We look after switchgear and relay rooms where someone still walks the aisles reading meters and feeling for hot joints. I want a robot that does it: it hangs from an overhead rail, runs to a taught point, lowers a camera head to the right height and looks with a normal and a thermal camera. Figure on 120 a year. The aisles are straight. The ceilings are full of cable trays, so the rail has to be carried from the concrete wall, where we may use M10 anchors, and its centre must be at least 850 mm out.

It should travel at 1 m/s with the head up; 0.1 m/s is fine with it down. The head comes down 1.8 m at 0.1 m/s, turns ±180° at 60°/s and tilts ±90° at 40°/s, carrying up to 1.5 kg of cameras. The picture must be still enough to read a meter within 5 s of arriving. With the head up, nothing may hang more than 700 mm below the rail, whichever way the cameras point, and the robot has to stay inside 350 mm both along and across the rail. Two people fit it from ladders, so 30 kg at most without the rail.

It works round the clock with nobody tending it. Our cabinet can supply 24 V DC and 250 W on average; no mains up there. IP42, because of dust and the odd drip. If the power goes, the head must stay where it is, since people walk underneath. I'd like to build one for about 8,000 euros, cameras included and rail excluded, without a pile of tooling money up front. How it's made and who makes it is up to you.

# The design

## What the brief turns into

I size the drives for a 25 kg robot. Four cases matter:

- **Travel:** reaching 1 m/s in 1 s takes 25 N, plus rolling drag.
- **Running into the end:** ½ × 25 × 1² = 12.5 J.
- **Lift:** about 11 kg hangs on the winch with the head up. With the full camera allowance I take 12.5 kg, or 123 N.
- **Hanger:** the robot may stand beyond the last hanger of a rail section, so one arm can carry more than the robot's weight.

The hard conflict is 1.8 m of reach from a machine that may hang only 700 mm below its rail.

## Getting 1.8 m out of 700 mm

Two ropes carry the head, and a telescopic column only guides it. Each stage is 288 mm long, the last 284 mm, and slides 181 mm; the first and last slide 177 mm. Ten stages give 8 × 181 + 2 × 177 = 1,802 mm.

| Choice | Taken | Alternative | Why it loses |
|---|---|---|---|
| Guiding the head | telescopic column | bare ropes | ropes 36 mm apart resist twist with 53 N × 0.018² / 1.8 = 0.01 N m per radian, so panning would turn the base instead |
| Stages | ten | seven | stages grow to 365 mm and the pods reach 710 mm below the rail; eight would fit at 678 mm, ten leave more room |
| Lift motor | beside the drum | in line | 176 mm of winch plus 176 mm of motor is 352 mm before any cover |
| Motor to drum | steel gears | toothed belt | the brake is on the motor, so a broken belt drops the head |
| Grip | sprung rollers under the rail | weight alone | 61 N on the driven wheel × 0.57 = 35 N, too little on a dusty rail |
| Supply | conductor bar on the rail | battery | 8 h at 100 W is 800 Wh, about 5 kg, which uses up the mass limit and stops the patrol to charge |

## A column that neither rattles nor jams

The stages run on slanted facets in their corners. In the foot of each sleeve but the innermost, two acetal pads lie solid on shims. Two more are pressed inward by leaf springs of 20 N, which take up bow and twist in the extrusions. Each joint drags an estimated 16 N, against the 53 N of base and head that draws it open. Screws in each stage land on the pad ends as stops.

Aluminium keeps the column near 7.6 kg; steel of the same walls would weigh 22 kg and break the mass limit.

## Winch

The ropes wind on a 70 mm drum. It rides on a ball spline, and a 3 mm pitch screw shifts it one groove a turn, so the ropes always leave above the same points. The stroke takes 1,800 / (π × 70) = 8.2 turns of the 11 on the drum.

Each rope ends in the base lid on its own spring and load cell. That shares the load and shows an obstacle or a failing rope.

## Trolley and hangers

Four 50 mm wheels run on the rail's lower flange, one of them driven. Under each, a roller presses up with 200 N: two springs a side, 36 N/mm × 5.5 mm each, shared by two rollers. Hydraulic buffers with 25 mm of stroke stop the robot, coasting at full speed, at about 560 N.

With the robot at the free end, 535 mm past a hanger, that hanger carries about 380 N of robot and rail. At 0.95 m from the wall, with the arm's own weight, this makes about 390 N m. The 38.1 × 76.2 × 2 mm arm has a section modulus of 8,800 mm³, so it sees 44 MPa; a buffer blow shared by two hangers adds 280 N × 0.95 m / 5,900 mm³ = 45 MPa, against a yield of 235 MPa. The fatigue of the welds is still to be worked out.

## Axis by axis

| Axis | Needed | Available |
|---|---|---|
| Travel | 25 N + about 37 N rolling drag (2% of 1,850 N on wheels and rollers) | 0.32 N m × 7 × 0.9 / 0.025 m = 80 N; slips from about 150 N |
| Lift | (123 N + 16 N pad drag) × 0.035 m = 4.9 N m | 0.32 × 50 × 0.85 = 13.6 N m |
| Pan | under 0.1 N m to accelerate, plus seal drag | 0.11 × 40 × 0.41 = 1.8 N m |
| Tilt | 2.7 kg, 20 mm out of balance: 0.53 N m | 1.8 N m |

The lift drive can peak at 27 N m. The spline is rated 21 N m running and 39 N m static, so it survives a jam but must not work there. Pan and tilt each have the same 40:1 worm drive, whose 4.1° lead holds without power. The travel and lift motors have power-off brakes.

## Pieces at 120 a year

| Pieces | Material | Process and what it asks |
|---|---|---|
| Column, ten stages | aluminium 6063-T6 | extrusion; all guiding surfaces lie in the section |
| Slide and spring pads, 40 a robot | acetal | injection moulding; two small parts, 20 of each |
| Base | aluminium A356 | sand casting; 4 mm walls, 1.5° draft, milled faces |
| Caps and their lids | ASA | printed roof down, then painted |
| Side plates, brackets, pods, head housing | aluminium 6061-T6 | milling; rounded pockets |
| Drum, neck, hubs | aluminium 6061-T6 | turning |
| Panels | aluminium 5052-H32 | laser cut, one fold |
| Worms, feed screw / worm wheels, feed nut | steel C45 / phosphor bronze | turned and threaded or hobbed; unlike metals run together |
| Hangers | steel S235 | cut tube and plate, welded |

The cost aim decides the covers and the base: printing and sand casting need no costly moulds. It also favours standard gear motors, drives, bearings, cameras, sensors, slip ring and conductor bar, all bought.

## Leads that have to move

Power and data go down a coiled cable, which stacks in its own chamber of the innermost stage, clear of the ropes. A slip ring in the hollow pan spindle passes them to the head, and the hollow tilt shaft leads them into the pods. No lead hangs outside.

## Building and mending it

The trolley and winch go on the main plate first, then the covers and board. The stages nest from above into the column, which is raised into the body. The ropes are paid out through it and fixed to the lid. The finished head and base follow, then the panels. The robot slides on to the rail before the end stop is fitted. With the drum run out 11 turns, the ropes can be renewed in the built winch.

## Check against the brief

- **Lowering 1.8 m at 0.1 m/s:** 1,802 mm at nominal sizes, with the drum at 27 rpm. The 2 mm to spare aren't shown to cover the tolerances of ten stages: these must be added up before release, and every sleeve made 1 mm longer for each 10 mm lacking.
- **700 mm below the rail:** met, 633 mm with the pods at their lowest tilt.
- **350 mm in plan:** met, 313 mm along and 291 mm across, over buttons and screw heads.
- **Rail 850 mm out:** met, 959 mm. The upper M10 anchors pull about 390 N m / 0.124 m / 2 = 1.6 kN each, more in a buffer blow; that has to be checked against their approval for this wall.
- **30 kg:** specified at 25 kg, which is about what the pieces add up to. To be weighed.
- **1 m/s, and 0.1 m/s lowered:** met by calculation, with 62 N of 80 N and 2,674 of 2,984 motor rpm.
- **Taught points:** the motor's encoder and tags on the rail find them; how exactly it stops is to be tested.
- **Pan and tilt ranges and speeds:** met; the tilt stops stand at ±92°, and the steppers need at most 400 rpm.
- **1.5 kg of cameras:** met on lift and tilt torque.
- **Head stays up without power:** missed. The lift motor's brake holds it, but the load path has only one brake, one gearbox and one gear pair, and a break in any of them drops the head. Before the robot is released for use over people, a second power-off brake must act on the winch shaft itself, and close also when that shaft outruns the motor. The model does not yet have this second brake; its room in the body and its weight have to be worked out.
- **24 V, 250 W:** the voltage is met; the mean power is to be tested.
- **Round the clock, untended:** the conductor bar saves charging stops; the life of brushes, ropes and tyres is to be tested.
- **Still picture in 5 s:** to be tested.
- **IP42:** missed with the head down, as the sleeves stand 1.4 to 2.6 mm apart and a 1 mm wire must not get in. Their feet need wipers, whose drag comes on top of the 16 N; a test follows.
- **120 a year:** the processes suit it.
- **8,000 euros, little tooling money:** not costed. Printed covers, the cast base and bought drives serve both; the column's eleven extrusion dies, those of the rail and the corner posts, and the moulds for pads and tyres work against the second. They must be quoted before any is ordered, and the buyer asked: is that sum acceptable up front? Eight stages would save two dies and still hang within 700 mm.

Some weak spots stay open. The column's joints stay tight only up to about 0.5 N of side force at the lowered head, so travel with the head down starts and stops over 2 s. A harder push can move the head up to about 70 mm before it springs back; its swing must be worked out before release, with stiffer leaf springs if it outlasts the 5 s, and the buyer asked how much room the switchgear leaves. Worm backlash leaves about 0.11° of play. Tyre wear of 0.3 mm costs about 5% of the roller pressure. The trolley cannot take bends.

design.py (build123d, millimetres) builds the pieces and their assembly, and ends with product, the parts list, where each made piece names the folder of its shop programs. Its other words: bodies: what moves as one, the first standing still; joins: how the copies of a body hold; joints: a tree, each at 0 in the pose drawn; stops: copies that meet at the end of a range; couples: gears, screws, belts and cables; followers: pushed along until they touch; springs: their two ends; cables: drawn only; order: each copy with the way it comes from, and how far; show: about six seconds of the product at work; stands: false if it is held, hung or bolted down; mounted: what a wall, door or bench holds; yearly: how many are made in a year; spec: the ratings, loads, sizes and flows of such a product; drives: what moves each axis; tools: tool points with their payload. Part 1 of 5:

FILE: design.py
"""Rail-hung inspection robot: trolley, rope lift in a telescopic column, and a pan-tilt head with two camera pods.

Heights count from the top of the main plate. The rail runs along y; +x points away from the wall.
"""

import math
from functools import cache

from build123d import *


# ---------------------------------------------------------------- pose and ranges
PAN, TILT = 10, 5
PAN_RANGE, TILT_RANGE = 180, 92  # the tilt works to 90, and meets its stops 2 further on

# ---------------------------------------------------------------- track
RAIL_LENGTH = 2800  # one section of the line
RAIL_Z, RAIL_H = 28, 50
FLANGE_W, FLANGE_T, WEB_T, CROWN_W, CROWN_T = 76, 8, 8, 40, 12
RAIL_GROOVE = (12, 1.5)
RAIL_TOP, TREAD_Z = RAIL_Z + RAIL_H, RAIL_Z + FLANGE_T
HANGER_Y = (620, -1250)  # the second hanger stands within this section
FOOT, FOOT_T = (40, 100), 6.35
FOOT_HOLES = [(x, y) for x in (-12, 12) for y in (-36, 36)]
SPLICE_HOLES = [(x, y - math.copysign(RAIL_LENGTH / 2, y)) for x, y in FOOT_HOLES]  # a hanger's foot joins two sections
TUBE, TUBE_WALL, TUBE_R = 38.1, 2, 3
POST_L, POST_HOLE, POST_PITCH, POST_HOLES = 390, 8, 50, 6
ARM_H, ARM_L, ARM_Z = 76.2, 930, 430
WALL_PLATE, WALL_PLATE_T, ANCHOR_PITCH, ANCHOR_HOLE = (120, 160), 9.53, (84, 124), 11  # for M10 anchors
BAR_Z, BAR_W, BAR_T, BAR_L = 51, 28, 7, RAIL_LENGTH  # two-pole conductor bar on the web
COPPER_W, COPPER_T, COPPER_PITCH, BRUSH_W, BRUSH_SLOT = 7.6, 2, 18, 4, 6.6
BAR_SCREW_Y = range(-1300, 1301, 650)
BAR_FLOAT, BAR_RECESS = 6, (8, 2.5)  # play each way in the bar's slots; width and depth of the recess for a screw's head
TAG_Y, TAG_D, TAG_T = (-900, 100, 1000), 20, 3
STOP_Y, STOP_BAR, STOP_PITCH = 1340, 28.575, 52
BUFFER_D, BUFFER_L, BUFFER_STROKE, BUFFER_CAP, BUFFER_REACH = 14, 100, 25, (12, 10), 93  # takes the 12 J of a run at full speed at 560 N
BUFFER_X, BUFFER_DROP, BUFFER_ROD = 10, 14, 4

# ---------------------------------------------------------------- body
BODY_X, BODY_Y, BODY_CUT, BODY_H = 140, 155, 42, 146
PLATE_T, FLOOR_T, FLOOR_Z, FLOOR_INSET = 6.35, 4.76, -139.4, 4
PANEL_T, PANEL_BEND, PANEL_LIP, PANEL_GAP = 1.52, 2, 12, 0.3
END_SCREW_X, SIDE_SCREW_Y, PANEL_SCREW_SPAN = 76, 102, 118
CORNER_L, CORNER_WALL, CORNER_WING = -FLOOR_Z - PLATE_T, 3, 7
CORNER_MID = (FLOOR_Z - PLATE_T) / 2
CORNER_PORTS, PORT_R = ((105, 138), (123, 120)), 5
FASCIA, FASCIA_T, FASCIA_BEVEL, FASCIA_R = (184, 120), 6, 4, 8
BUTTON_Y, BUTTON_PITCH, BUTTON_D = -60, 31, 19
BUTTON_Z = [-66 + k * BUTTON_PITCH for k in (1, 0, -1)]
STRIP, STRIP_T = (28, 92), 2
SPEAKER_Z, SPEAKER_PITCH, GRILLE_PITCH, GRILLE_HOLE = -100, 42, 7, 3.5
ANTENNA, ANTENNA_BASE, ANTENNA_TOP = (92, -120), 19, 136
CAP_X, CAP_H, CAP_WALL, CAP_R = 42, 78, 2.5, 6
CAP_FOOT, CAP_TOP = (136, 100), (124, 82)  # outer x, half length
CAP_PILLARS, CAP_PILLAR_L, CAP_GAP = ((84, -27), (84, 27)), 75, 0.5
GASKET_T, GASKET_GAP, GASKET_W = 1.5, 1, 6  # foam, squeezed by a third
LID_FOOT, LID_TOP, LID_H = (120, 74), (115, 38), 34
LAMP_Y, LAMP_Z, LAMP_D = 15, 44, 22
CABLE_HOLE, CABLE_HOLE_D, EYE_HOLE_D = (112, -18), 16, 10
EYE_X, EYE_Y, EYE, EYE_HOLES, EYE_CABLE_Y = -9, 96, (20, 31, 11), ((7, 3), (7, 28)), 82  # they watch the rail for its end

# ---------------------------------------------------------------- trolley
WHEEL_D, WHEEL_W, HUB_D, HUB_NOSE_D, WHEEL_X, WHEEL_Y = 50, 15, 42, 15, 23, 55
AXLE_Z, AXLE_D, AXLE_HEAD = TREAD_Z + WHEEL_D / 2, 10, 3
AXLE_SOCKET, AXLE_PILOT = (5, 5), (5.1, 7)  # across and deep, for an ISO 2936 key
CHEEK_X, CHEEK_T, CHEEK_R, CHEEK_WEB, CHEEK_BOSS, BOSS_FOOT, BEARING_LIP = 41, 19, 16.5, 6, 32, 35, 2.5
CHEEK_OUT, CHEEK_HALF, CHEEK_H = CHEEK_X + CHEEK_BOSS, WHEEL_Y + CHEEK_R, AXLE_Z + CHEEK_R
CHEEK_SCREWS, CHEEK_DOWELS = (-38, 0, 38), (-19, 19)
DOWEL_D, DOWEL_DEPTH, DOWEL_FLOAT = 5, 10, 1  # ISO 2338; the first dowel places a side plate, and the second, in a slot, only aligns it
KEEPER_T, KEEPER_HOLES = 1.52, ((20, -8), (20, 8))
KEY, KEY_L, LONG_KEY_L, KEY_DEPTH, KEY_RISE = 3, 14, 25, 1.8, 1.4  # DIN 6885 A
KEY_PLAY = 0.06  # of the sliding keyway, D10
ROLLER_D, ROLLER_W, ROLLER_BORE = 26, 10, 6
GUIDE_Y, GUIDE_POST_D = 116, 16
GUIDE_X, GUIDE_Z = (FLANGE_W + ROLLER_D) / 2, RAIL_Z - 1
COUNTER_X, COUNTER_Z = 29, RAIL_Z - ROLLER_D / 2
PRESSER, PRESSER_Z, PRESSER_RISE, FORK_DEPTH = (22, 128), (1.5, 25), 1, 27.5
SPRING_Y, SPRING_D, SPRING_WIRE, SPRING_COILS, SPRING_FREE, SPRING_L = 10, 16.5, 2.5, 4, 26.5, 21  # 36 N a mm, 200 N as fitted
BUSH_Y, BUSH_D, BUSH_L, BUSH_FLANGE, BUSH_RECESS = 27, 8, 19, (12, 2), 14
BUMPER_Y, BUMPER_GAP, BUMPER_SCREW_X, BUMPER_SEAT, BUMPER_RECESS, BUMPER_NOTCH = (72, 92), 0.5, 29, 12.4, 14, (16, 10)
PICKUP_H, PICKUP_PITCH, PICKUP_WINDOW, PICKUP_FLANGE = 25, 54, (46, 33), (62, 37)
COLLECTOR_W, READER_W, BRUSH_L, BRUSH_PITCH = 40, 24, 14, 24  # two brushes a pole, one behind the other
COLLECTOR_X, READER_X = 14, 9  # the reader's nose strikes the conductor bar if the robot is offered the wrong way round

# ---------------------------------------------------------------- belt, gears and gear motors
BELT_PITCH, BELT_W, BELT_T, PULLEY_W = 5, 15, 1.75, 19  # HTD 5M
PULLEY_TEETH = 20
SPUR_MODULE, SPUR_TEETH, SPUR_BACKLASH, SPUR_FACE, SPUR_HUB, SPUR_L, SPUR_SET = 1.5, 48, 0.06, 10, 20, 26, 13
GEAR_D, GEAR_PILOT, GEAR_PCD, GEAR_SHAFT, GEAR_SHAFT_L, GEAR_KEY = 40, 26, 34, 10, 30, 21.5  # 40 mm planetary gear flange
SQUARE_FLANGE, SQUARE_FLANGE_T, SQUARE_PITCH = 57, 6, 47  # of the travel gear
TRAVEL_GEAR_L, LIFT_GEAR_L, SERVO_L, SERVO_SOCKETS = 59, 72, 104, (8, 21)
TENSION, BELT_WINDOW = 3, (48, 42)  # the window lets the travel belt slide off with both pulleys
TRAVEL_X, TRAVEL_T, TRAVEL_CENTRES, TRAVEL_W = 64, 8, 105, 60
TRAVEL_Z, TRAVEL_PULLEY_X, TRAVEL_SCREWS = AXLE_Z - TRAVEL_CENTRES, 77, (-15, 15)
JACK, JACK_L = (TRAVEL_X - SQUARE_FLANGE_T / 2, -WHEEL_Y - 22), 16  # this screw pushes the motor down to tension the belt

# ---------------------------------------------------------------- winch
DRUM_PITCH_D, ROPE_D, ROPE_LEAD, ROPE_TURNS, ROPE_X = 70, 2.5, 3, 11, 18  # 2.8 turns stay on the drum with the lift down
WINCH_Y, WINCH_Z = DRUM_PITCH_D / 2, -46
DRUM_X, DRUM_L, DRUM_D, DRUM_ROOT, DRUM_RECESS, GROOVE_TIP = -56, 78, 69, 67.1, 54, 0.6
ANCHOR_HOLE_D, BALL_D, BALL_R, BALL_POCKET, BALL_POCKET_R = 2.8, 5.5, 24.3, (9, 22), 22.4
KEYHOLE_D, KEYHOLE_L, FAIRLEAD_HOLE = 6.1, 6, 7.5  # the keyhole passes the rope's ball, and the fairlead its stud as well
GUARD_BORE, GUARD_WALL, GUARD_END, GUARD_L, GUARD_MOUTH, GUARD_PCD = 73.5, 2.5, 3, 88, 52, 42  # 0.5 over the turns
SPLINE_D, SPLINE_NUT_D, SPLINE_NUT_L, SPLINE_ROWS, SPIGOT, END_PLAY = 13, 24, 36, 4, 2, 0.3
FEED_RECESS_D, FEED_SEAT = 57, DRUM_L - 16  # the drum runs over the feed nut, and has 34 of travel for the 33 that unwind the ropes
DRUM_WEB = FEED_SEAT - SPLINE_NUT_L - SPIGOT
DRUM_CAP_D, DRUM_CAP_PCD = 42, 34
FEED_D, FEED_L, FEED_FLANGE, FEED_FLANGE_T, FEED_PCD = 36, 52, 56, 5, 46
FEED_BORE, FEED_RELIEF = 16, (32, 6)
NUT_D, NUT_L, NUT_FLANGE, NUT_FLANGE_T, NUT_PCD = 44, 44, 62, 6, 53
BRACKET_T, LEFT_X, RIGHT_X, BRACKET_FRONT, BRACKET_Z = 10, -64, 92, -24, -83
LEFT_END, RIGHT_END, LEFT_SCREWS, RIGHT_SCREWS = 135, 68, (-18, 26, 120), (-18, 55)
LIFT_MOTOR_Y, SPUR_X = WINCH_Y + SPUR_MODULE * SPUR_TEETH, LEFT_X - GEAR_SHAFT_L + SPUR_FACE
FAIRLEAD_Z, FAIRLEAD_T, FAIRLEAD_BACK, FAIRLEAD_SCREWS = -73, 8, 6, (-17, 0)
FAIRLEAD_LUG = (28, 22)
SWITCH_D, SWITCH_L, SWITCH_AT, PLUNGER_D, PLUNGER_OUT, PLUNGER_STROKE = 12, 34, (24, -13), 8, 7.5, 6.5  # both switch after 1 of the stroke
SWITCH_PRESSED = {"home": 2, "limit": -0.5}  # with the lift at home
LOAD_CELL, STUD_FLOAT, STUD_L, STUD_THREAD, STUD_TOP, THIN_NUT = (16, 7), 6.3, 50, 20, 38, 2.5
STUD_TIP = STUD_FLOAT - STUD_L
ROPE_SPRING_D, ROPE_SPRING_WIRE, ROPE_SPRING_COILS, ROPE_SPRING_FREE, ROPE_SPRING_L = 13, 1.5, 4, 21.5, 15  # 8.5 N a mm, 55 N with the lift up
SEAT_FLANGE, SEAT_SPIGOT, SEAT_BORE = (14, 1.5), (9.5, 6), 5.2  # the spigots meet at 80 N, before the spring is solid
COIL_Y, COIL_R, COIL_TURNS = -25, 15, 42  # 4 m of cable, half drawn out with the lift down

# ---------------------------------------------------------------- column
COLUMN, COLUMN_R, LID_Z = (136, 164), 10, -378
STROKE, OVERRUN = 1800, 4  # down from home, and up until the base meets the column
SLEEVE_L, SLEEVE_STEP = 288, (4.2, 3.6)  # the stages, which keep 107 of overlap
SLEEVE_WALLS = (2.2, 2.1, 2.0, 1.9, 1.8, 1.7, 1.7, 1.6, 1.6, 1.6, 1.7)
STAGES = len(SLEEVE_WALLS) - 1
FACET_W, FACET_ANGLE = 14, 30  # the corners, on which the stages run
PAD_W, PAD_H, PAD_T, PAD_EDGE, PEG_D, PEG_L, PEG_PITCH = 10, 98, 2.2, 1, 6, 2.8, 80
PAD_PLAY, PAD_BRIDGE = 0.3, (60, 70)  # what a spring pad can give, and the top and foot of its sprung middle
PAD_GAP = PAD_T + PAD_PLAY
LEAF, LEAF_T, LEAF_BEND, LEAF_H, LEAF_FREE = (40, 6), 0.61, 3, 1.2, 7  # bent so many degrees further than it sits: 16 N a mm, 20 N as fitted
STAGE_STOP_D, STAGE_STOP_L, STAGE_STOP_OUT, STAGE_STOP_EDGE, FOOT_STOP_GAP = 5, 5, 2, 5.5, 0.5
SLEEVE_PORT, SLEEVE_PORT_R, CHAMBER_R, CHAMBER_WALL = (20.4, 14), 4.4, 19.4, 1.6  # of the last stage
STAGE_CAP_T, CAP_MOUTH, CAP_FLARE, CAP_ROPE_HOLE = 4, 37, 1.5, 10

# ---------------------------------------------------------------- pan base
BASE, BASE_R, BASE_H, BASE_BEVEL, BASE_LID_T = (160, 186), 14, 90, 14, 4.76
BASE_WALL, BASE_DRAFT, BASE_FLOOR, PLATFORM = 4, 2, 6, (106, 150)
RIM_Z = LID_Z - BASE_LID_T
BASE_Z = RIM_Z - GASKET_GAP - BASE_H
PLATFORM_Z = BASE_Z + BASE_FLOOR
PILLAR_L = BASE_H + GASKET_GAP - BASE_FLOOR
PILLARS = [(s * 46, s * y) for s in (-1, 1) for y in (-58, 72)]  # a straight driver passes the pods
DIAMOND, DIAMOND_Z, DIAMOND_W, DIAMOND_DEPTH = (122, 44), -41, 6, 1.7
AISLE_Y, AISLE_D, AISLE_L = 92, 15.9, 14  # a flush ultrasonic sensor in each end of the base
NECK_D, NECK_H, NECK_SPIGOT, NECK_PCD, NECK_GAP = 86, 24, 50, 68, 1.5
PAN_SPACER, PAN_NUT = 5, (32, 8.4)  # the nut sets the play of both bearings
SPINDLE_FLANGE, SPINDLE_FLANGE_T, SPINDLE_PCD, SPINDLE_PILOT, SPINDLE_BORE, SPINDLE_RELIEF = 46, 6, 37, 22, 12.6, 18.5
SLIP_D, SLIP_L, SLIP_TOP, SLIP_POST, SLIP_POST_L, SLIP_TAB_T = 12.5, 38, 8, (-12, 30), 45, 1
SPINDLE_Z = BASE_Z - NECK_H - NECK_GAP

# ---------------------------------------------------------------- worm drives of pan and tilt
MODULE, WHEEL_TEETH, WORM_D, WORM_LEAD, HELIX, BACKLASH, WORM_CENTRES = 1, 40, 14, 3.15, 4.1, 0.04, 27.05
GEAR_FACE, GEAR_HUB, GEAR_BORE, GEAR_SET = 8, 28, 20, 13  # a helical wheel without a throat
MOUNT_BASE, MOUNT_BAR, MOUNT_HALF, MOUNT_EAR, MOUNT_END = 21.5, 13.5, 11, 3, 22
MOUNT_TAPS, EAR_HOLES = ((-9, 0), (9, 0)), ((-16, -16), (2, -16))
STEPPER, STEPPER_L, STEPPER_PITCH, STEPPER_PILOT, STEPPER_SHAFT = 42.3, 28, 31, 22, 5  # NEMA 17
WORM_THREAD, WORM_HUB, WORM_NECK, WORM_SET, WORM_JOURNAL = (-9, 6), (11, 19), 11, 15, -15
WORM_BEARING, WORM_FLANGE, WORM_WALL, WORM_END = (5, 16, 5), (18, 1), 8.5, -32  # two F625, their flanges on both sides of the wall and a gap between their rings
ENCODER, ENCODER_W, ENCODER_RING, ENCODER_GAP = (15, -19), 8, (37, 1.5), 0.6

# ---------------------------------------------------------------- head
HEAD, HEAD_TOP, HEAD_BOTTOM, HEAD_R, HEAD_EDGE = (78, 110), 43.5, -48.5, 8, 4
HEAD_WALL, HEAD_ROOF, HEAD_RIB, HEAD_COVER_T, POCKET_R = 3, 4, (8, 44), 2.66, 8.5
HEAD_COVER_HOLES = [(x, y) for x in (-35, 35) for y in (-16, 16)]
SEAL_COVER_D, SEAL_COVER_T, SEAL_COVER_PCD, TILT_SEAL_D = 46, 4, 37, 23
SONAR, SONAR_D = (18, -40), 16
TILT_STOP_R = 27.5
TILT_Z = SPINDLE_Z - HEAD_TOP
TILT_PLANE = HEAD[0] / 2 - HEAD_RIB[0] - MOUNT_BASE
TILT_SHAFT_D, TILT_SHAFT_BORE, TILT_SLOT = 17, 11, (-10, 4, 9)
POD_X, POD, POD_TOP, POD_BOTTOM, POD_R = 78, (68, 104), 32, -34, 3
POD_WALL, POD_FRONT, POD_POCKET_R, POD_BOSS = 3, 5, 11, (9, 22, 42)
POD_SCREWS = [(x, y) for x in (-29.8, 29.8) for y in (-47.8, 47.8)]
FACE, FACE_T, FACE_R, FACE_Z = (60, 58), 2, 3.5, -1
LENS_Z, LENS_D, RING_D, RING_H = 6, 30, 39, 2.5
LED_X, LED_Z, LED_D = 14, -21, 10
CAMERA, CAMERA_Y, CAMERA_SCREWS, PEDESTAL_W = (40, 68, 44), -32, (-16, 16), 14
SHIELD_T, SHIELD_BEND, SHIELD_SKIRT, SHIELD_OVER = 1.52, 2, 18, 4

# ---------------------------------------------------------------- electrics
TRAY_Y, TRAY_W, TRAY_T, TRAY_BEND, TRAY_LIP, TRAY_END = -88, 124, 1.9, 2, 20, -122
TRAY_SCREWS = ((-25, -101), (25, -101))
BOARD_T, BOARD_R, STANDOFF_L, CLINCH_HOLE = 1.6, 3, 10, 4.2
MAIN_BOARD, MAIN_BOARD_Z, MAIN_HOLES = (120, 94), -72, [(x, y) for x in (-55, 55) for y in (-42, 0, 42)]
PLUG_X, PLUG_H = 40, 6
MAIN_PLUGS = {**{name: (PLUG_X, y) for name, y in (("lamp 1", 38), ("front eye", 29), ("power", 20), ("reset", 11), ("stop", 2), ("radio", -7), ("lift bus", -16), ("rail", -26), ("lift drive", -38))},
              **{name: (-PLUG_X, y) for name, y in (("rear eye", 38), ("lamp 2", 29), ("reader", 20), ("home", 11), ("head", 2), ("speaker", -7), ("travel bus", -16), ("chopper", -26), ("travel drive", -38))},
              "limit": (-26, 38)}
HEAD_BOARD, HEAD_BOARD_Y, HEAD_HOLES = (82, 68), 44, [(x, y) for x in (-36, 36) for y in (-29, 29)]
HEAD_PLUGS = {"thermal": (-25, 29), "rear sonar": (-11, 29), "front sonar": (0, 29), "load 1": (-29, 19), "load 2": (11, 29), "sonar": (25, 29), "zoom": (-17, 21), "tilt angle": (17, 21), "tilt motor": (0, 17),
              "feed": (-36, 0), "pan motor": (36, 8), "pan angle": (36, -8)}
JUNCTION, JUNCTION_AT, JUNCTION_HOLES, JUNCTION_RISE = (30, 40), (-15, -30), ((0, -15), (0, 15)), 8
JUNCTION_X, JUNCTION_PITCH, HEAD_LEADS = 9.5, 7, ("zoom", "thermal", "sonar", "tilt angle", "tilt motor")
JUNCTION_ROWS = {name: (k - 2) * JUNCTION_PITCH for k, name in enumerate(HEAD_LEADS)}  # the slip ring's sockets are at -x, the units' at +x
DRIVE, DRIVE_AT, RADIO, RADIO_AT, LUG, LUG_T = (74, 55, 28), (47, 115), (70, 46, 22), (106, 30), 4, 2.5
CHOPPER, CHOPPER_AT = (60, 40, 16), (-106, -52)

HANG = -(TILT_Z + HEAD_BOTTOM - HEAD_COVER_T)  # height of the main plate over the head's underside

# ---------------------------------------------------------------- standard sizes
PITCH = {3: 0.5, 4: 0.7, 5: 0.8, 6: 1, 8: 1.25}
CLEARANCE = {3: 3.4, 4: 4.5, 5: 5.5, 6: 6.6, 8: 8.4}
CAP_HEAD = {3: 5.5, 4: 7, 5: 8.5, 6: 10}
KEY_SIZE = {3: 2, 4: 2.5, 5: 3, 6: 4}
BEARINGS = {"6000": (10, 26, 8), "6805": (25, 37, 7), "6903": (17, 30, 7)}
LEAD_IN, TIGHT = 0.5, 0.02  # of a pressed bearing seat
BEARING_FLOAT = 0.5  # end play of a pair of bearings behind its keeper or covers
FACING = {"+z": Rot(0, 0, 0), "-z": Rot(180, 0, 0), "+x": Rot(0, 90, 0), "-x": Rot(0, -90, 0), "+y": Rot(-90, 0, 0), "-y": Rot(90, 0, 0)}
UNDER, OVER = (Align.CENTER, Align.CENTER, Align.MAX), (Align.CENTER, Align.CENTER, Align.MIN)
CUT = Mode.SUBTRACT


# ================================================================ features
def at(x, y, z, way="+z"):
    """A place whose z axis points the given way; a hole goes in against it, a screw's head stands out along it."""
    return Pos(x, y, z) * FACING[way]


def circle_of(count, pcd, start=0):
    return [(pcd / 2 * math.cos(a), pcd / 2 * math.sin(a)) for a in (math.radians(start + 360 * k / count) for k in range(count))]


def block(xs, ys, zs, mode=Mode.ADD):
    with Locations(Pos(*((a + b) / 2 for a, b in (xs, ys, zs)))):
        Box(*(abs(b - a) for a, b in (xs, ys, zs)), mode=mode)


def boss(places, d, height):
    with Locations(*places):
        Cylinder(d / 2, height, align=OVER)


def drill(places, d, depth):
    with Locations(*places):
        Cylinder(d / 2, depth, align=UNDER, mode=CUT)


def tap(places, d, depth):
    """A blind thread, with its tap drill three pitches deeper."""
    drill(places, d, depth)
    drill(places, round(d - PITCH[d], 1), depth + 3 * PITCH[d])


def countersink(places, across, d):
    with Locations(*places):
        Cone(d / 2, across / 2, (across - d) / 2, align=UNDER, mode=CUT)


def sunk(places, d, depth):
    """A clearance hole for an ISO 10642 screw."""
    drill(places, CLEARANCE[d], depth)
    countersink(places, 2.24 * d, CLEARANCE[d])


def seat(places, d, depth):
    """A bore that fits, with its lead-in."""
    drill(places, d, depth)
    countersink(places, d + 2 * LEAD_IN, d)


def slot(places, d, depth, play, taper=0):
    """A hole drawn out by that play each way along x."""
    for place in places:
        with BuildSketch(place, mode=Mode.PRIVATE) as mouth:
            SlotCenterToCenter(2 * play, d)
        extrude(mouth.sketch, -depth, taper=taper, mode=CUT)


def outline(corners):
    """The (radius, z) points of a turned section from its (diameter, z[, chamfer]) corners."""
    plain, points = [Vector(c[0] / 2, c[1]) for c in corners], []
    for k, corner in enumerate(corners):
        sides = (plain[k - 1], plain[(k + 1) % len(plain)])
        points += [plain[k] + (side - plain[k]).normalized() * corner[2] for side in sides] if len(corner) > 2 else [plain[k]]
    return [(round(p.X, 4), round(p.Y, 4)) for p in points]


def turn(corners, mode=Mode.ADD):
    with BuildSketch(Plane.XZ, mode=Mode.PRIVATE) as section:
        Polygon(*outline(corners), align=None)
    revolve(section.sketch, Axis.Z, mode=mode)


def make_turned(corners):
    with BuildPart() as piece:
        turn(corners)
    return piece.part


def make_ring(bore, outside, width):
    return make_turned([(bore, 0), (outside, 0), (outside, width), (bore, width)])


def hexagon(across, z0, z1, mode=Mode.ADD):
    with BuildSketch(Plane.XY.offset(z0), mode=Mode.PRIVATE) as flats:
        RegularPolygon(across / 2, 6, major_radius=False)
    extrude(flats.sketch, z1 - z0, mode=mode)


def rounded(size, radius, plane=Plane.XY, centre=(0, 0)):
    with BuildSketch(plane, mode=Mode.PRIVATE) as sketch:
        with Locations(centre):
            RectangleRounded(*size, radius)
    return sketch.sketch


def angle_section(plane, leg, drop, t, radius):
    """A folded angle with its outer corner at the origin: one leg runs along +x (or -x), the other along -y (or +y)."""
    u, v = math.copysign(t, leg), math.copysign(t, drop)
    with BuildSketch(plane, mode=Mode.PRIVATE) as section:
        Polygon((0, 0), (leg, 0), (leg, -v), (u, -v), (u, -drop), (0, -drop), align=None)
        fillet(section.vertices().sort_by_distance((u, -v, 0))[0], radius)
        fillet(section.vertices().sort_by_distance((0, 0, 0))[0], radius + t)
    return section.sketch


def gear_section(teeth, module, backlash, helix=0):
    """Involute teeth of 20 degrees, the first one centred on +x."""
    pitch = teeth * module / math.cos(math.radians(helix)) / 2
    pressure = math.atan(math.tan(math.radians(20)) / math.cos(math.radians(helix)))
    base, root, tip = pitch * math.cos(pressure), pitch - 1.25 * module, pitch + module
    involute = lambda a: math.tan(a) - a
    half = lambda r: (math.pi / teeth - backlash / pitch) / 2 + involute(pressure) - involute(math.acos(min(base / r, 1)))
    polar = lambda r, a: (r * math.cos(a), r * math.sin(a))
    radii, step = (root, pitch, tip), 2 * math.pi / teeth
    with BuildSketch(mode=Mode.PRIVATE) as section:
        with BuildLine():
            for k in range(teeth):
                rise, fall = ([polar(r, k * step + s * half(r)) for r in radii] for s in (-1, 1))
                ThreePointArc(*rise)
                Line(rise[-1], fall[-1])
                ThreePointArc(*fall[::-1])
                Line(fall[0], polar(root, (k + 1) * step - half(root)))
        make_face()
    return section.sketch


def screw_port(centre, outside, d, toward):
    """A port of an extrusion for that thread, open over 60 degrees toward that angle."""
    core = d - PITCH[d]
    with BuildSketch(mode=Mode.PRIVATE) as bore:
        with Locations(centre):
            Circle(core / 2)
            Rectangle(outside + 0.5, core / 2, rotation=toward, align=(Align.MIN, Align.CENTER))
    return bore.sketch


def helical_groove(root, outside, tip, angle, lead, start, turns):
    """Cuts a right-hand groove whose first turn is centred on +x at z = start."""
    mouth = tip / 2 + (outside - root) / 2 * math.tan(math.radians(angle / 2))
    with BuildPart(mode=Mode.PRIVATE) as one_turn:
        with BuildLine():
            Helix(lead, lead, outside / 2)
        with BuildSketch(Plane.XZ):
            Polygon((root / 2, -tip / 2), (outside / 2, -mouth), (outside / 2, mouth), (root / 2, tip / 2), align=None)
        sweep(is_frenet=True)
    for first in (0, 1):
        with Locations(*[(0, 0, start + k * lead) for k in range(first, turns, 2)]):
            add(one_turn.part, mode=CUT)


# ================================================================ standard parts
def make_screw(kind, d, length):
    """ISO 4762 "cap", ISO 7380 "button", ISO 10642 "sunk" or ISO 4026 "set" screw."""
    head, top = {"cap": ([(d, 0), (CAP_HEAD[d], 0), (CAP_HEAD[d], d, 0.1 * d)], d),
                 "button": ([(d, 0), (1.9 * d, 0), (1.85 * d, 0.2 * d), (1.4 * d, 0.42 * d), (0.9 * d, 0.55 * d)], 0.55 * d),
                 "sunk": ([(d, -0.62 * d), (2.24 * d, 0)], 0),
                 "set": ([(d, 0)], 0)}[kind]
    with BuildPart() as screw:
        turn([(0, -length), (d, -length, 0.1 * d), *head, (0, top)])
        hexagon(d / 2 if kind == "set" else KEY_SIZE[d], top - 0.4 * d, top, CUT)
    return screw.part


def make_nut(d, across, height, collar=0):
    with BuildPart() as nut:
        hexagon(across, 0, height)
        if collar:
            boss([at(0, 0, height)], across - 1, collar)
        drill([at(0, 0, height + collar)], d, height + collar)
    return nut.part


def make_bearing(name, ring):
    bore, outside, width = BEARINGS[name]
    race = bore + 0.32 * (outside - bore)
    return make_ring(bore, race, width) if ring == "inner" else make_ring(race + 0.2, outside, width)


def make_flanged_bearing(ring):
    """Its flange lies on z = 0, and its shields are sunk."""
    (bore, outside, width), (flange, rim) = WORM_BEARING, WORM_FLANGE
    if ring == "inner":
        return make_ring(bore, 7.6, width)
    return make_turned([(7.8, 0.3), (13, 0.3), (13, 0), (flange, 0), (flange, rim), (outside, rim), (outside, width), (13, width), (13, width - 0.3), (7.8, width - 0.3)])


def make_pillar(d, across, length, stud):
    """Hexagon standoff, male at z = 0 and female at its far end."""
    with BuildPart() as pillar:
        hexagon(across, 0, length)
        boss([at(0, 0, -stud)], d, stud)
        drill([at(0, 0, length)], d, 2.5 * d)
    return pillar.part


def make_gland():
    with BuildPart() as gland:
        turn([(5.2, -8), (12, -8), (12, 5.5), (16.7, 5.5), (16.7, 22, 2), (5.2, 22)])
        hexagon(15, 0, 3.5)
        drill([at(0, 0, 3.5)], 5.2, 3.5)
    return gland.part


def make_key(length):
    with BuildPart() as key:
        with BuildSketch():
            SlotOverall(length, KEY)
        extrude(amount=KEY)
    return key.part


def key_places(*heights):
    """Keys on the +x side of a 10 mm shaft along z."""
    return [at(AXLE_D / 2 - KEY_DEPTH, 0, z, "+x") for z in heights]


def key_seats(*heights, length=KEY_L):
    with Locations(*key_places(*heights)):
        add(make_key(length), mode=CUT)


# ================================================================ track
def rail_section():
    half = [(RAIL_GROOVE[0] / 2 - 1, RAIL_Z + RAIL_GROOVE[1]), (RAIL_GROOVE[0] / 2, RAIL_Z), (FLANGE_W / 2, RAIL_Z), (FLANGE_W / 2, TREAD_Z),
            (WEB_T / 2, TREAD_Z), (WEB_T / 2, RAIL_TOP - CROWN_T), (CROWN_W / 2, RAIL_TOP - CROWN_T), (CROWN_W / 2, RAIL_TOP)]
    with BuildSketch(Plane.XZ, mode=Mode.PRIVATE) as section:
        Polygon(*half, *[(-x, z) for x, z in half[::-1]], align=None)
        fillet([v for v in section.vertices() if abs(v.X) > RAIL_GROOVE[0] / 2 or v.Y >= TREAD_Z], 1)
    return section.sketch


def make_rail():
    with BuildPart() as rail:
        extrude(rail_section(), RAIL_LENGTH / 2, both=True)
        drill([at(x, hanger + y, RAIL_TOP) for hanger in HANGER_Y for x, y in FOOT_HOLES], 6, CROWN_T)
        drill([at(x, y, RAIL_TOP) for x, y in SPLICE_HOLES], 6, CROWN_T)
        drill([at(WEB_T / 2, y, BAR_Z, "+x") for y in BAR_SCREW_Y], 4, WEB_T)
        drill([at(x * STOP_PITCH / 2, y * (STOP_Y + STOP_BAR / 2), RAIL_Z, "-z") for x in (-1, 1) for y in (-1, 1)], 6, FLANGE_T)
    return rail.part


def make_conductor_bar():
    """The middle screw fixes it. The others lie snug in slots, so that the carrier can grow and shrink on the rail."""
    fixed, sliding = [at(BAR_T, 0, 0, "+x")], [at(BAR_T, y, 0, "+x") * Rot(0, 0, 90) for y in BAR_SCREW_Y if y]
    with BuildPart() as bar:
        block((0, BAR_T), (-BAR_L / 2, BAR_L / 2), (-BAR_W / 2, BAR_W / 2))
        for z in (-COPPER_PITCH / 2, COPPER_PITCH / 2):
            block((BAR_T - COPPER_T - 1, BAR_T - 1), (-BAR_L / 2, BAR_L / 2), (z - COPPER_W / 2, z + COPPER_W / 2), CUT)
            block((BAR_T - 1, BAR_T), (-BAR_L / 2, BAR_L / 2), (z - BRUSH_SLOT / 2, z + BRUSH_SLOT / 2), CUT)
        for d, depth in (BAR_RECESS, (CLEARANCE[4], BAR_T)):
            drill(fixed, d, depth)
            slot(sliding, d, depth, BAR_FLOAT)
    return bar.part


def make_conductor():
    with BuildPart() as strip:
        Box(COPPER_T, BAR_L, COPPER_W)
    return strip.part


def make_feed_block():
    """Clips over the end of the bar and bears on both conductors."""
    with BuildPart() as feed:
        block((BAR_T, BAR_T + 22), (0, 36), (-BAR_W / 2, BAR_W / 2))
        for z in (-COPPER_PITCH / 2, COPPER_PITCH / 2):
            block((BAR_T - 1, BAR_T), (3, 33), (z - BRUSH_SLOT / 2, z + BRUSH_SLOT / 2))
    return feed.part


def make_tube(height, length):
    with BuildPart() as tube:
        with BuildSketch():
            RectangleRounded(TUBE, height, TUBE_R)
            RectangleRounded(TUBE - 2 * TUBE_WALL, height - 2 * TUBE_WALL, TUBE_R - TUBE_WALL, mode=CUT)
        extrude(amount=length)
    return tube.part


POST_HOLE_PLACES = [place for z in range(30, POST_HOLES * POST_PITCH, POST_PITCH) for place in (at(TUBE / 2, 0, z, "+x"), at(0, -TUBE / 2, z, "-y"))]


def make_hanger_post():
    with BuildPart() as post:
        add(make_tube(TUBE, POST_L))
        drill(POST_HOLE_PLACES, POST_HOLE, TUBE)
    return post.part


def make_post_plug():
    with BuildPart() as plug:
        extrude(rounded((TUBE, TUBE), TUBE_R), 3)
        chamfer(plug.edges().group_by(Axis.Z)[-1], 1)
        extrude(rounded([TUBE - 2 * TUBE_WALL] * 2, TUBE_R - TUBE_WALL), -12)
        extrude(rounded([TUBE - 4 * TUBE_WALL] * 2, 1), -12, mode=CUT)
    return plug.part


def make_hanger_arm():
    return make_tube(ARM_H, ARM_L)


def make_hanger_foot():
    with BuildPart() as foot:
        extrude(rounded(FOOT, 4), FOOT_T)
        drill([at(x, y, FOOT_T) for x, y in FOOT_HOLES], CLEARANCE[6], FOOT_T)
    return foot.part


def make_wall_plate():
    with BuildPart() as plate:
        extrude(rounded(WALL_PLATE, 8), WALL_PLATE_T)
        drill([at(x * ANCHOR_PITCH[0] / 2, y * ANCHOR_PITCH[1] / 2, WALL_PLATE_T) for x in (-1, 1) for y in (-1, 1)], ANCHOR_HOLE, WALL_PLATE_T)
    return plate.part


STOP_SCREW_AT = [at(x * STOP_PITCH / 2, STOP_BAR / 2, -STOP_BAR, "-z") for x in (-1, 1)]
BUFFER_AT = at(BUFFER_X, BUFFER_STROKE + BUFFER_CAP[1] - BUFFER_REACH, -BUFFER_DROP, "-y")


def make_end_stop():
    with BuildPart() as stop:
        block((-FLANGE_W / 2, FLANGE_W / 2), (0, STOP_BAR), (-STOP_BAR, 0))
        drill(STOP_SCREW_AT, CLEARANCE[6], STOP_BAR)
        drill([at(BUFFER_X, 0, -BUFFER_DROP, "-y")], BUFFER_D, STOP_BAR)
    return stop.part


def make_buffer():
    depth = -BUFFER_STROKE - 20
    return make_turned([(0, -BUFFER_L), (BUFFER_D, -BUFFER_L, 1), (BUFFER_D, 0, 1), (BUFFER_ROD + 0.06, 0), (BUFFER_ROD + 0.06, depth), (0, depth)])


def make_buffer_rod():
    d, length = BUFFER_CAP
    return make_turned([(0, -20), (BUFFER_ROD, -20), (BUFFER_ROD, BUFFER_STROKE), (d, BUFFER_STROKE), (d, BUFFER_STROKE + length, 1), (0, BUFFER_STROKE + length)])


# ================================================================ body
def octagon(half_x, half_y, cut, z):
    with BuildSketch(Plane.XY.offset(z), mode=Mode.PRIVATE) as sketch:
        Rectangle(2 * half_x, 2 * half_y)
        chamfer(sketch.vertices(), cut)
    return sketch.sketch


BOTH = (Rot(0, 0, 0), Rot(0, 0, 180))
PORTS = [(sx * x, sy * y) for sx in (1, -1) for sy in (1, -1) for x, y in CORNER_PORTS]
CHEEK_SCREW_AT = [side * at(CHEEK_X + CHEEK_T / 2, y, -PLATE_T, "-z") for side in BOTH for y in CHEEK_SCREWS]
DOWEL_AT = [side * at(CHEEK_X + CHEEK_T / 2, y, 0) for side in BOTH for y in CHEEK_DOWELS]
GUIDE_AT = [at(x, y, 0) for x in (GUIDE_X, -GUIDE_X) for y in (-GUIDE_Y, GUIDE_Y)]
BRACKET_SCREW_AT = ([at(TRAVEL_X + TRAVEL_T / 2, y - WHEEL_Y, 0) for y in TRAVEL_SCREWS] + [at(LEFT_X - BRACKET_T / 2, y, 0) for y in LEFT_SCREWS]
                    + [at(RIGHT_X + BRACKET_T / 2, y, 0) for y in RIGHT_SCREWS])
CAP_PILLAR_AT = [side * at(x, y, 0) for side in BOTH for x, y in CAP_PILLARS]
BUSH_AT = [side * at(COUNTER_X, y, 0) for side in BOTH for y in (-BUSH_Y, BUSH_Y)]
BUMPER_SCREW_AT = [side * at(x, sum(BUMPER_Y) / 2, 0) for side in BOTH for x in (-BUMPER_SCREW_X, BUMPER_SCREW_X)]
EYE_SCREW_AT = [side * at(EYE_X + x, EYE_Y + y, 0) for side in BOTH for x, y in EYE_HOLES]


def make_main_plate():
    with BuildPart() as plate:
        extrude(octagon(BODY_X, BODY_Y, BODY_CUT, -PLATE_T), PLATE_T)
        with BuildSketch():
            with Locations((TRAVEL_PULLEY_X + BELT_WINDOW[0] / 2, -WHEEL_Y)):
                RectangleRounded(*BELT_WINDOW, 3)
        extrude(amount=-PLATE_T, mode=CUT)
        drill([side * at(*CABLE_HOLE, 0) for side in BOTH], CABLE_HOLE_D, PLATE_T)
        drill([side * at(EYE_X, EYE_CABLE_Y, 0) for side in BOTH], EYE_HOLE_D, PLATE_T)
        sunk(CHEEK_SCREW_AT, 6, PLATE_T)
        sunk(BRACKET_SCREW_AT, 5, PLATE_T)
        sunk([at(x, y, 0) for x, y in PORTS], 4, PLATE_T)
        seat(DOWEL_AT, DOWEL_D, PLATE_T)
        drill(GUIDE_AT, CLEARANCE[6], PLATE_T)
        drill([*CAP_PILLAR_AT, at(*JACK, 0)], 4, PLATE_T)
        drill(BUSH_AT, 5, PLATE_T)
        drill(BUMPER_SCREW_AT, 6, PLATE_T)
        drill(EYE_SCREW_AT, 3, PLATE_T)
        drill([at(x, y, 0) for x, y in TRAY_SCREWS], 4, PLATE_T)
        drill([at(*ANTENNA, 0)], 6.5, PLATE_T)  # SMA bulkhead
    return plate.part


def make_grommet(d, opening):
    """Its lips hold it in the main plate; the skin at its foot has that opening."""
    foot = -PLATE_T - 1.5
    return make_turned([(opening, foot), (d, foot), (d + 1.6, -PLATE_T), (d, -PLATE_T), (d, 0), (d + 2.5, 0), (d + 2.5, 1.5, 0.5), (d - 3, 1.5, 0.5), (d - 3, -PLATE_T), (opening, -PLATE_T)])


DRIVE_PLACES = [Pos(s * DRIVE_AT[0], DRIVE_AT[1], FLOOR_Z) * side for s, side in zip((1, -1), BOTH)]  # lift, travel
RADIO_PLACE, CHOPPER_PLACE = (Pos(*spot, FLOOR_Z) * Rot(0, 0, 90) for spot in (RADIO_AT, CHOPPER_AT))
UNIT_SCREW_AT = [place * Pos(s * (size[0] / 2 + LUG), 0) for place, size in ((DRIVE_PLACES[0], DRIVE), (DRIVE_PLACES[1], DRIVE), (RADIO_PLACE, RADIO), (CHOPPER_PLACE, CHOPPER)) for s in (-1, 1)]


def make_bottom_plate():
    with BuildPart() as plate:
        extrude(octagon(BODY_X - FLOOR_INSET, BODY_Y - FLOOR_INSET, BODY_CUT - 2 * FLOOR_INSET, FLOOR_Z), -FLOOR_T)
        extrude(rounded([v + 0.4 for v in COLUMN], COLUMN_R + 0.2, Plane.XY.offset(FLOOR_Z)), -FLOOR_T, mode=CUT)
        drill([at(x, y, FLOOR_Z) for x, y in PORTS], CLEARANCE[4], FLOOR_T)
        drill(UNIT_SCREW_AT, 3, FLOOR_T)
    return plate.part


def corner_section():
    x, y, slant = BODY_X - PANEL_T, BODY_Y - PANEL_T, CORNER_WALL * math.tan(math.pi / 8)
    a, b = BODY_X - BODY_CUT, BODY_Y - BODY_CUT
    wing_x, wing_y = END_SCREW_X - CORNER_WING, SIDE_SCREW_Y - CORNER_WING
    with BuildSketch(mode=Mode.PRIVATE) as section:
        Polygon((BODY_X, b), (a, BODY_Y), (a, y), (wing_x, y), (wing_x, y - CORNER_WALL), (a + PANEL_T - slant, y - CORNER_WALL),
                (x - CORNER_WALL, b + PANEL_T - slant), (x - CORNER_WALL, wing_y), (x, wing_y), (x, b), align=None)
        with Locations(*CORNER_PORTS):
            Circle(PORT_R)
            with Locations((PORT_R / 2.5, PORT_R / 2.5)):
                Rectangle(PORT_R, PORT_R, rotation=45)
        for port in CORNER_PORTS:
            add(screw_port(port, PORT_R, 4, 225), mode=CUT)
    return section.sketch


def make_corner_post():
    with BuildPart() as post:
        extrude(corner_section(), CORNER_L / 2, both=True)
        drill([at(x, y, s * CORNER_L / 2, way) for x, y in CORNER_PORTS for s, way in ((1, "+z"), (-1, "-z"))], 4, 12)
        for z in (-PANEL_SCREW_SPAN / 2, PANEL_SCREW_SPAN / 2):
            drill([at(END_SCREW_X, BODY_Y - PANEL_T, z, "+y"), at(BODY_X - PANEL_T, SIDE_SCREW_Y, z, "+x")], 3, CORNER_WALL)
    return post.part


def panel_screws(x):
    return [(s * x, CORNER_MID + t * PANEL_SCREW_SPAN / 2) for s in (-1, 1) for t in (-1, 1)]


SPEAKER_SCREWS = [(x * SPEAKER_PITCH / 2, SPEAKER_Z + z * SPEAKER_PITCH / 2) for x in (-1, 1) for z in (-1, 1)]
GRILLE = [(0, 0), *circle_of(6, 2 * GRILLE_PITCH), *circle_of(12, 4 * GRILLE_PITCH)]
PANELS = {  # half width, and holes as (diameter, [(x, z), ...])
    "end": (BODY_X - BODY_CUT - PANEL_GAP, [(CLEARANCE[3], panel_screws(END_SCREW_X))]),
    "button": (BODY_Y - BODY_CUT - PANEL_GAP, [(CLEARANCE[3], panel_screws(SIDE_SCREW_Y)), (BUTTON_D + 0.4, [(BUTTON_Y, z) for z in BUTTON_Z])]),
    "speaker": (BODY_Y - BODY_CUT - PANEL_GAP, [(CLEARANCE[3], panel_screws(SIDE_SCREW_Y) + SPEAKER_SCREWS), (GRILLE_HOLE, [(x, SPEAKER_Z + z) for x, z in GRILLE])]),
}
PANEL_H = BODY_H - PLATE_T - PANEL_GAP


def make_panel(kind):
    """An orange panel, its face at y = 0, with a lip that folds in under the bottom plate."""
    half, holes = PANELS[kind]
    with BuildPart() as panel:
        extrude(angle_section(Plane((0, 0, -BODY_H), (0, 1, 0), (1, 0, 0)), PANEL_LIP, -PANEL_H, PANEL_T, PANEL_BEND), half, both=True)
        for d, spots in holes:
            drill([at(x, 0, z, "-y") for x, z in spots], d, PANEL_T)
    return panel.part


def make_end_panel():
    return make_panel("end")


def make_button_panel():
    return make_panel("button")


def make_speaker_panel():
    return make_panel("speaker")


STRIP_AT = (BUTTON_Y, BUTTON_Z[1] - CORNER_MID)

def make_fascia():
    with BuildPart() as fascia:
        extrude(rounded(FASCIA, FASCIA_R), FASCIA_T)
        chamfer(fascia.edges().group_by(Axis.Z)[-1], FASCIA_BEVEL)
        extrude(rounded([v + 0.4 for v in STRIP], 7.2, Plane.XY.offset(FASCIA_T), STRIP_AT), -STRIP_T, mode=CUT)
        drill([at(BUTTON_Y, z - CORNER_MID, FASCIA_T) for z in BUTTON_Z], BUTTON_D + 0.5, FASCIA_T)
    return fascia.part


def make_button_strip():
    with BuildPart() as strip:
        extrude(rounded(STRIP, 7), STRIP_T)
        drill([at(0, z - BUTTON_Z[1], STRIP_T) for z in BUTTON_Z], BUTTON_D + 0.4, STRIP_T)
    return strip.part


def make_button():
    return make_turned([(0, -33), (14, -33), (14, -26), (BUTTON_D, -26), (BUTTON_D, 0), (22, 0), (22, 2, 1), (16.4, 2), (16.4, 1), (16, 1), (16, 3.5, 0.6), (0, 3.5)])


def hood(foot, top, z0, z1, wall=0.0):
    """A tapered hood from its outer x and half length at foot and top; with wall, the room inside it."""
    lean = [math.hypot(1, (a - b) / (z1 - z0)) * wall for a, b in zip(foot, top)]
    sections = []
    for z in (z0, z1 - wall):
        x, y = (a + (b - a) * (z - z0) / (z1 - z0) - t for a, b, t in zip(foot, top, lean))
        with BuildSketch(Plane.XY.offset(z), mode=Mode.PRIVATE) as section:
            Polygon((CAP_X + wall, -y), (x, -y), (x, y), (CAP_X + wall, y), align=None)
            fillet(section.vertices().group_by(Axis.X)[-1], CAP_R - wall)
        sections.append(section.sketch)
    with BuildPart(mode=Mode.PRIVATE) as body:
        loft(sections, ruled=True)
    return body.part


CAP_LEAN = (CAP_FOOT[0] - CAP_TOP[0]) / CAP_H
LAMP_AT = Pos(CAP_FOOT[0] - CAP_LEAN * LAMP_Z, LAMP_Y, LAMP_Z) * Rot(0, 90 - math.degrees(math.atan(CAP_LEAN)), 0)


def make_cap():
    """The side plate closes it toward the rail."""
    reach = CHEEK_HALF + CAP_GAP
    with BuildPart() as cap:
        add(hood(CAP_FOOT, CAP_TOP, 0, CAP_H))
        add(hood(CAP_FOOT, CAP_TOP, 0, CAP_H, CAP_WALL), mode=CUT)
        block((CAP_X, CAP_FOOT[0]), (-CAP_FOOT[1], CAP_FOOT[1]), (0, GASKET_GAP), CUT)
        block((CAP_X, CHEEK_X + CHEEK_T + CAP_GAP), (-reach, reach), (0, CAP_H), CUT)
        for s in (-1, 1):  # windows over the bearings and the pulley
            block((CAP_X, TRAVEL_PULLEY_X + PULLEY_W + 3), (s * (2 * WHEEL_Y - reach), s * reach), (CAP_H - CAP_WALL, CAP_H), CUT)
        boss([at(x, y, CAP_PILLAR_L) for x, y in CAP_PILLARS], 11, CAP_H - CAP_PILLAR_L)
        drill([at(x, y, CAP_H) for x, y in CAP_PILLARS], CLEARANCE[4], CAP_H - CAP_PILLAR_L)
        drill([LAMP_AT * Pos(0, 0, 1)], LAMP_D + 0.5, CAP_WALL + 2)
    return cap.part


def make_cap_gasket():
    x, y = CAP_FOOT
    with BuildPart() as gasket:
        with BuildSketch() as face:
            Polygon((CAP_X, -y), (x, -y), (x, y), (CAP_X, y), align=None)
            fillet(face.vertices().group_by(Axis.X)[-1], CAP_R)
            with Locations(((CAP_X + x) / 2, 0)):
                RectangleRounded(x - CAP_X - 2 * GASKET_W, 2 * (y - GASKET_W), 2, mode=CUT)
            with Locations((CAP_X, 0)):
                Rectangle(4 * GASKET_W, 2 * CHEEK_HALF, mode=CUT)
        extrude(amount=GASKET_T)
    return gasket.part


def make_cap_lid():
    with BuildPart() as lid:
        add(hood(LID_FOOT, LID_TOP, 0, LID_H))
        add(hood(LID_FOOT, LID_TOP, 0, LID_H, CAP_WALL), mode=CUT)
        boss([at(x, y, 0) for x, y in CAP_PILLARS], 11, LID_H - 1)
        drill([at(x, y, LID_H) for x, y in CAP_PILLARS], CLEARANCE[4], LID_H)
    return lid.part


def make_lamp():
    return make_turned([(0, -22), (LAMP_D, -22), (LAMP_D, 0), (28, 0), (28, 3, 1.5), (16, 3), (16, 1), (0, 1)])


def make_lamp_lens():
    return make_turned([(0, 1), (16, 1), (16, 5), (13, 7.5), (7, 9), (0, 9)])


def make_antenna_socket():
    return make_turned([(0, -13), (6.35, -13), (6.35, 0), (14, 0), (14, ANTENNA_BASE, 2), (6.35, ANTENNA_BASE), (6.35, ANTENNA_BASE + 6), (0, ANTENNA_BASE + 6)])


def make_antenna():
    length = ANTENNA_TOP - ANTENNA_BASE
    return make_turned([(0, 7), (6.35, 7), (6.35, 0), (11, 0), (11, 26), (9.5, 30), (7.5, length, 1.5), (0, length)])


def make_eye():
    with BuildPart() as eye:
        block((-EYE[0] / 2, EYE[0] / 2), (0, EYE[1]), (0, EYE[2]))
        drill([at(x, EYE[1], EYE[2] / 2, "+y") for x in (-5, 2)], 6, 0.5)
        drill([at(x, y, EYE[2]) for x, y in EYE_HOLES], 3.2, EYE[2])
    return eye.part


def make_speaker():
    with BuildPart() as speaker:
        extrude(rounded((50, 50), 4), 4)
        turn([(0, 4), (44, 4), (30, 11), (30, 18), (0, 18)])
        turn([(0, 0), (42, 0), (16, 7), (0, 5)], CUT)
        drill([at(x, z - SPEAKER_Z, 4) for x, z in SPEAKER_SCREWS], CLEARANCE[3], 4)
    return speaker.part


def make_unit(size):
    """A boxed unit with cooling ribs, on a base with two lugs."""
    with BuildPart() as unit:
        extrude(rounded((size[0] + 4 * LUG, size[1]), 3), LUG_T)
        extrude(rounded(size[:2], 2), size[2])
        for k in range(5):
            block((-size[0] / 2 + 5 + 5 * k, -size[0] / 2 + 7.5 + 5 * k), (-size[1] / 2, size[1] / 2), (size[2] - 4, size[2]), CUT)
        drill([at(s * (size[0] / 2 + LUG), 0, LUG_T) for s in (-1, 1)], CLEARANCE[3], LUG_T)
    return unit.part


def make_tray():
    with BuildPart() as tray:
        extrude(angle_section(Plane((0, TRAY_Y, -PLATE_T), (0, 1, 0), (1, 0, 0)), -TRAY_LIP, -TRAY_END - PLATE_T, TRAY_T, TRAY_BEND), TRAY_W / 2, both=True)
        drill([at(x, y, -PLATE_T) for x, y in TRAY_SCREWS], CLEARANCE[4], TRAY_T)
        drill([at(x, TRAY_Y, MAIN_BOARD_Z + z, "+y") for x, z in MAIN_HOLES], CLINCH_HOLE, TRAY_T)
    return tray.part


def make_board(size, holes):
    with BuildPart() as board:
        extrude(rounded(size, BOARD_R), BOARD_T)
        drill([at(x, y, BOARD_T) for x, y in holes], 3.2, BOARD_T)
    return board.part


def make_main_board():
    return make_board(MAIN_BOARD, MAIN_HOLES)


def make_head_board():
    return make_board(HEAD_BOARD, HEAD_HOLES)


def make_junction_board():
    return make_board(JUNCTION, JUNCTION_HOLES)


# ================================================================ trolley
def make_side_plate():
    """Built lying on its rail-side face: x runs along the rail, y up from the main plate."""
    wheels = [at(x, AXLE_Z, CHEEK_BOSS) for x in (-WHEEL_Y, WHEEL_Y)]
    placing, aligning = ([at(x, 0, CHEEK_T / 2, "-y")] for x in CHEEK_DOWELS)
    with BuildPart() as plate:
        block((-CHEEK_HALF, CHEEK_HALF), (0, CHEEK_H), (0, CHEEK_T))
        for x in (-WHEEL_Y, WHEEL_Y):
            extrude(rounded((2 * CHEEK_R, CHEEK_H - BOSS_FOOT), 6, Plane.XY.offset(CHEEK_T), (x, (CHEEK_H + BOSS_FOOT) / 2)), CHEEK_BOSS - CHEEK_T)
        extrude(rounded((64, 80), 8, Plane.XY.offset(CHEEK_WEB), (0, 62)), CHEEK_T, mode=CUT)
        extrude(rounded(PICKUP_WINDOW, 6, centre=(0, BAR_Z)), CHEEK_WEB, mode=CUT)
        seat(wheels, BEARINGS["6000"][1] - TIGHT, CHEEK_BOSS - BEARING_LIP)
        drill(wheels, 21, CHEEK_BOSS)
        tap([wheel * Pos(y, -x) for wheel in wheels for x, y in KEEPER_HOLES], 3, 8)
        drill([at(x * PICKUP_PITCH / 2, BAR_Z, CHEEK_WEB) for x in (-1, 1)], 3, CHEEK_WEB)
        tap([at(x, 0, CHEEK_T / 2, "-y") for x in CHEEK_SCREWS], 6, 15)
        seat(placing, DOWEL_D, DOWEL_DEPTH)
        slot(aligning, DOWEL_D, DOWEL_DEPTH, DOWEL_FLOAT)
        slot(aligning, DOWEL_D + 2 * LEAD_IN, LEAD_IN, DOWEL_FLOAT, taper=45)
    return plate.part


def make_bearing_keeper():
    with BuildPart() as keeper:
        with BuildSketch() as face:
            Circle(CHEEK_R - 1)
            with Locations((12.5, 0)):
                Rectangle(25, 26)
            fillet(face.vertices().group_by(Axis.X)[-1], 4)
            Circle(10.5, mode=CUT)
        extrude(amount=KEEPER_T)
        drill([at(x, y, KEEPER_T) for x, y in KEEPER_HOLES], CLEARANCE[3], KEEPER_T)
    return keeper.part


BEARING_X = (CHEEK_X + BEARING_LIP + BEARING_FLOAT, CHEEK_OUT - BEARINGS["6000"][2])
HUB_L = BEARING_X[0] - WHEEL_X
WHEEL_HUB = [(17, 0), (HUB_D, 0, 0.5), (HUB_D, WHEEL_W, 0.5), (HUB_NOSE_D, WHEEL_W), (HUB_NOSE_D, HUB_L, 0.3), (AXLE_D + 0.03, HUB_L, 0.5), (AXLE_D + 0.03, AXLE_HEAD), (17, AXLE_HEAD)]
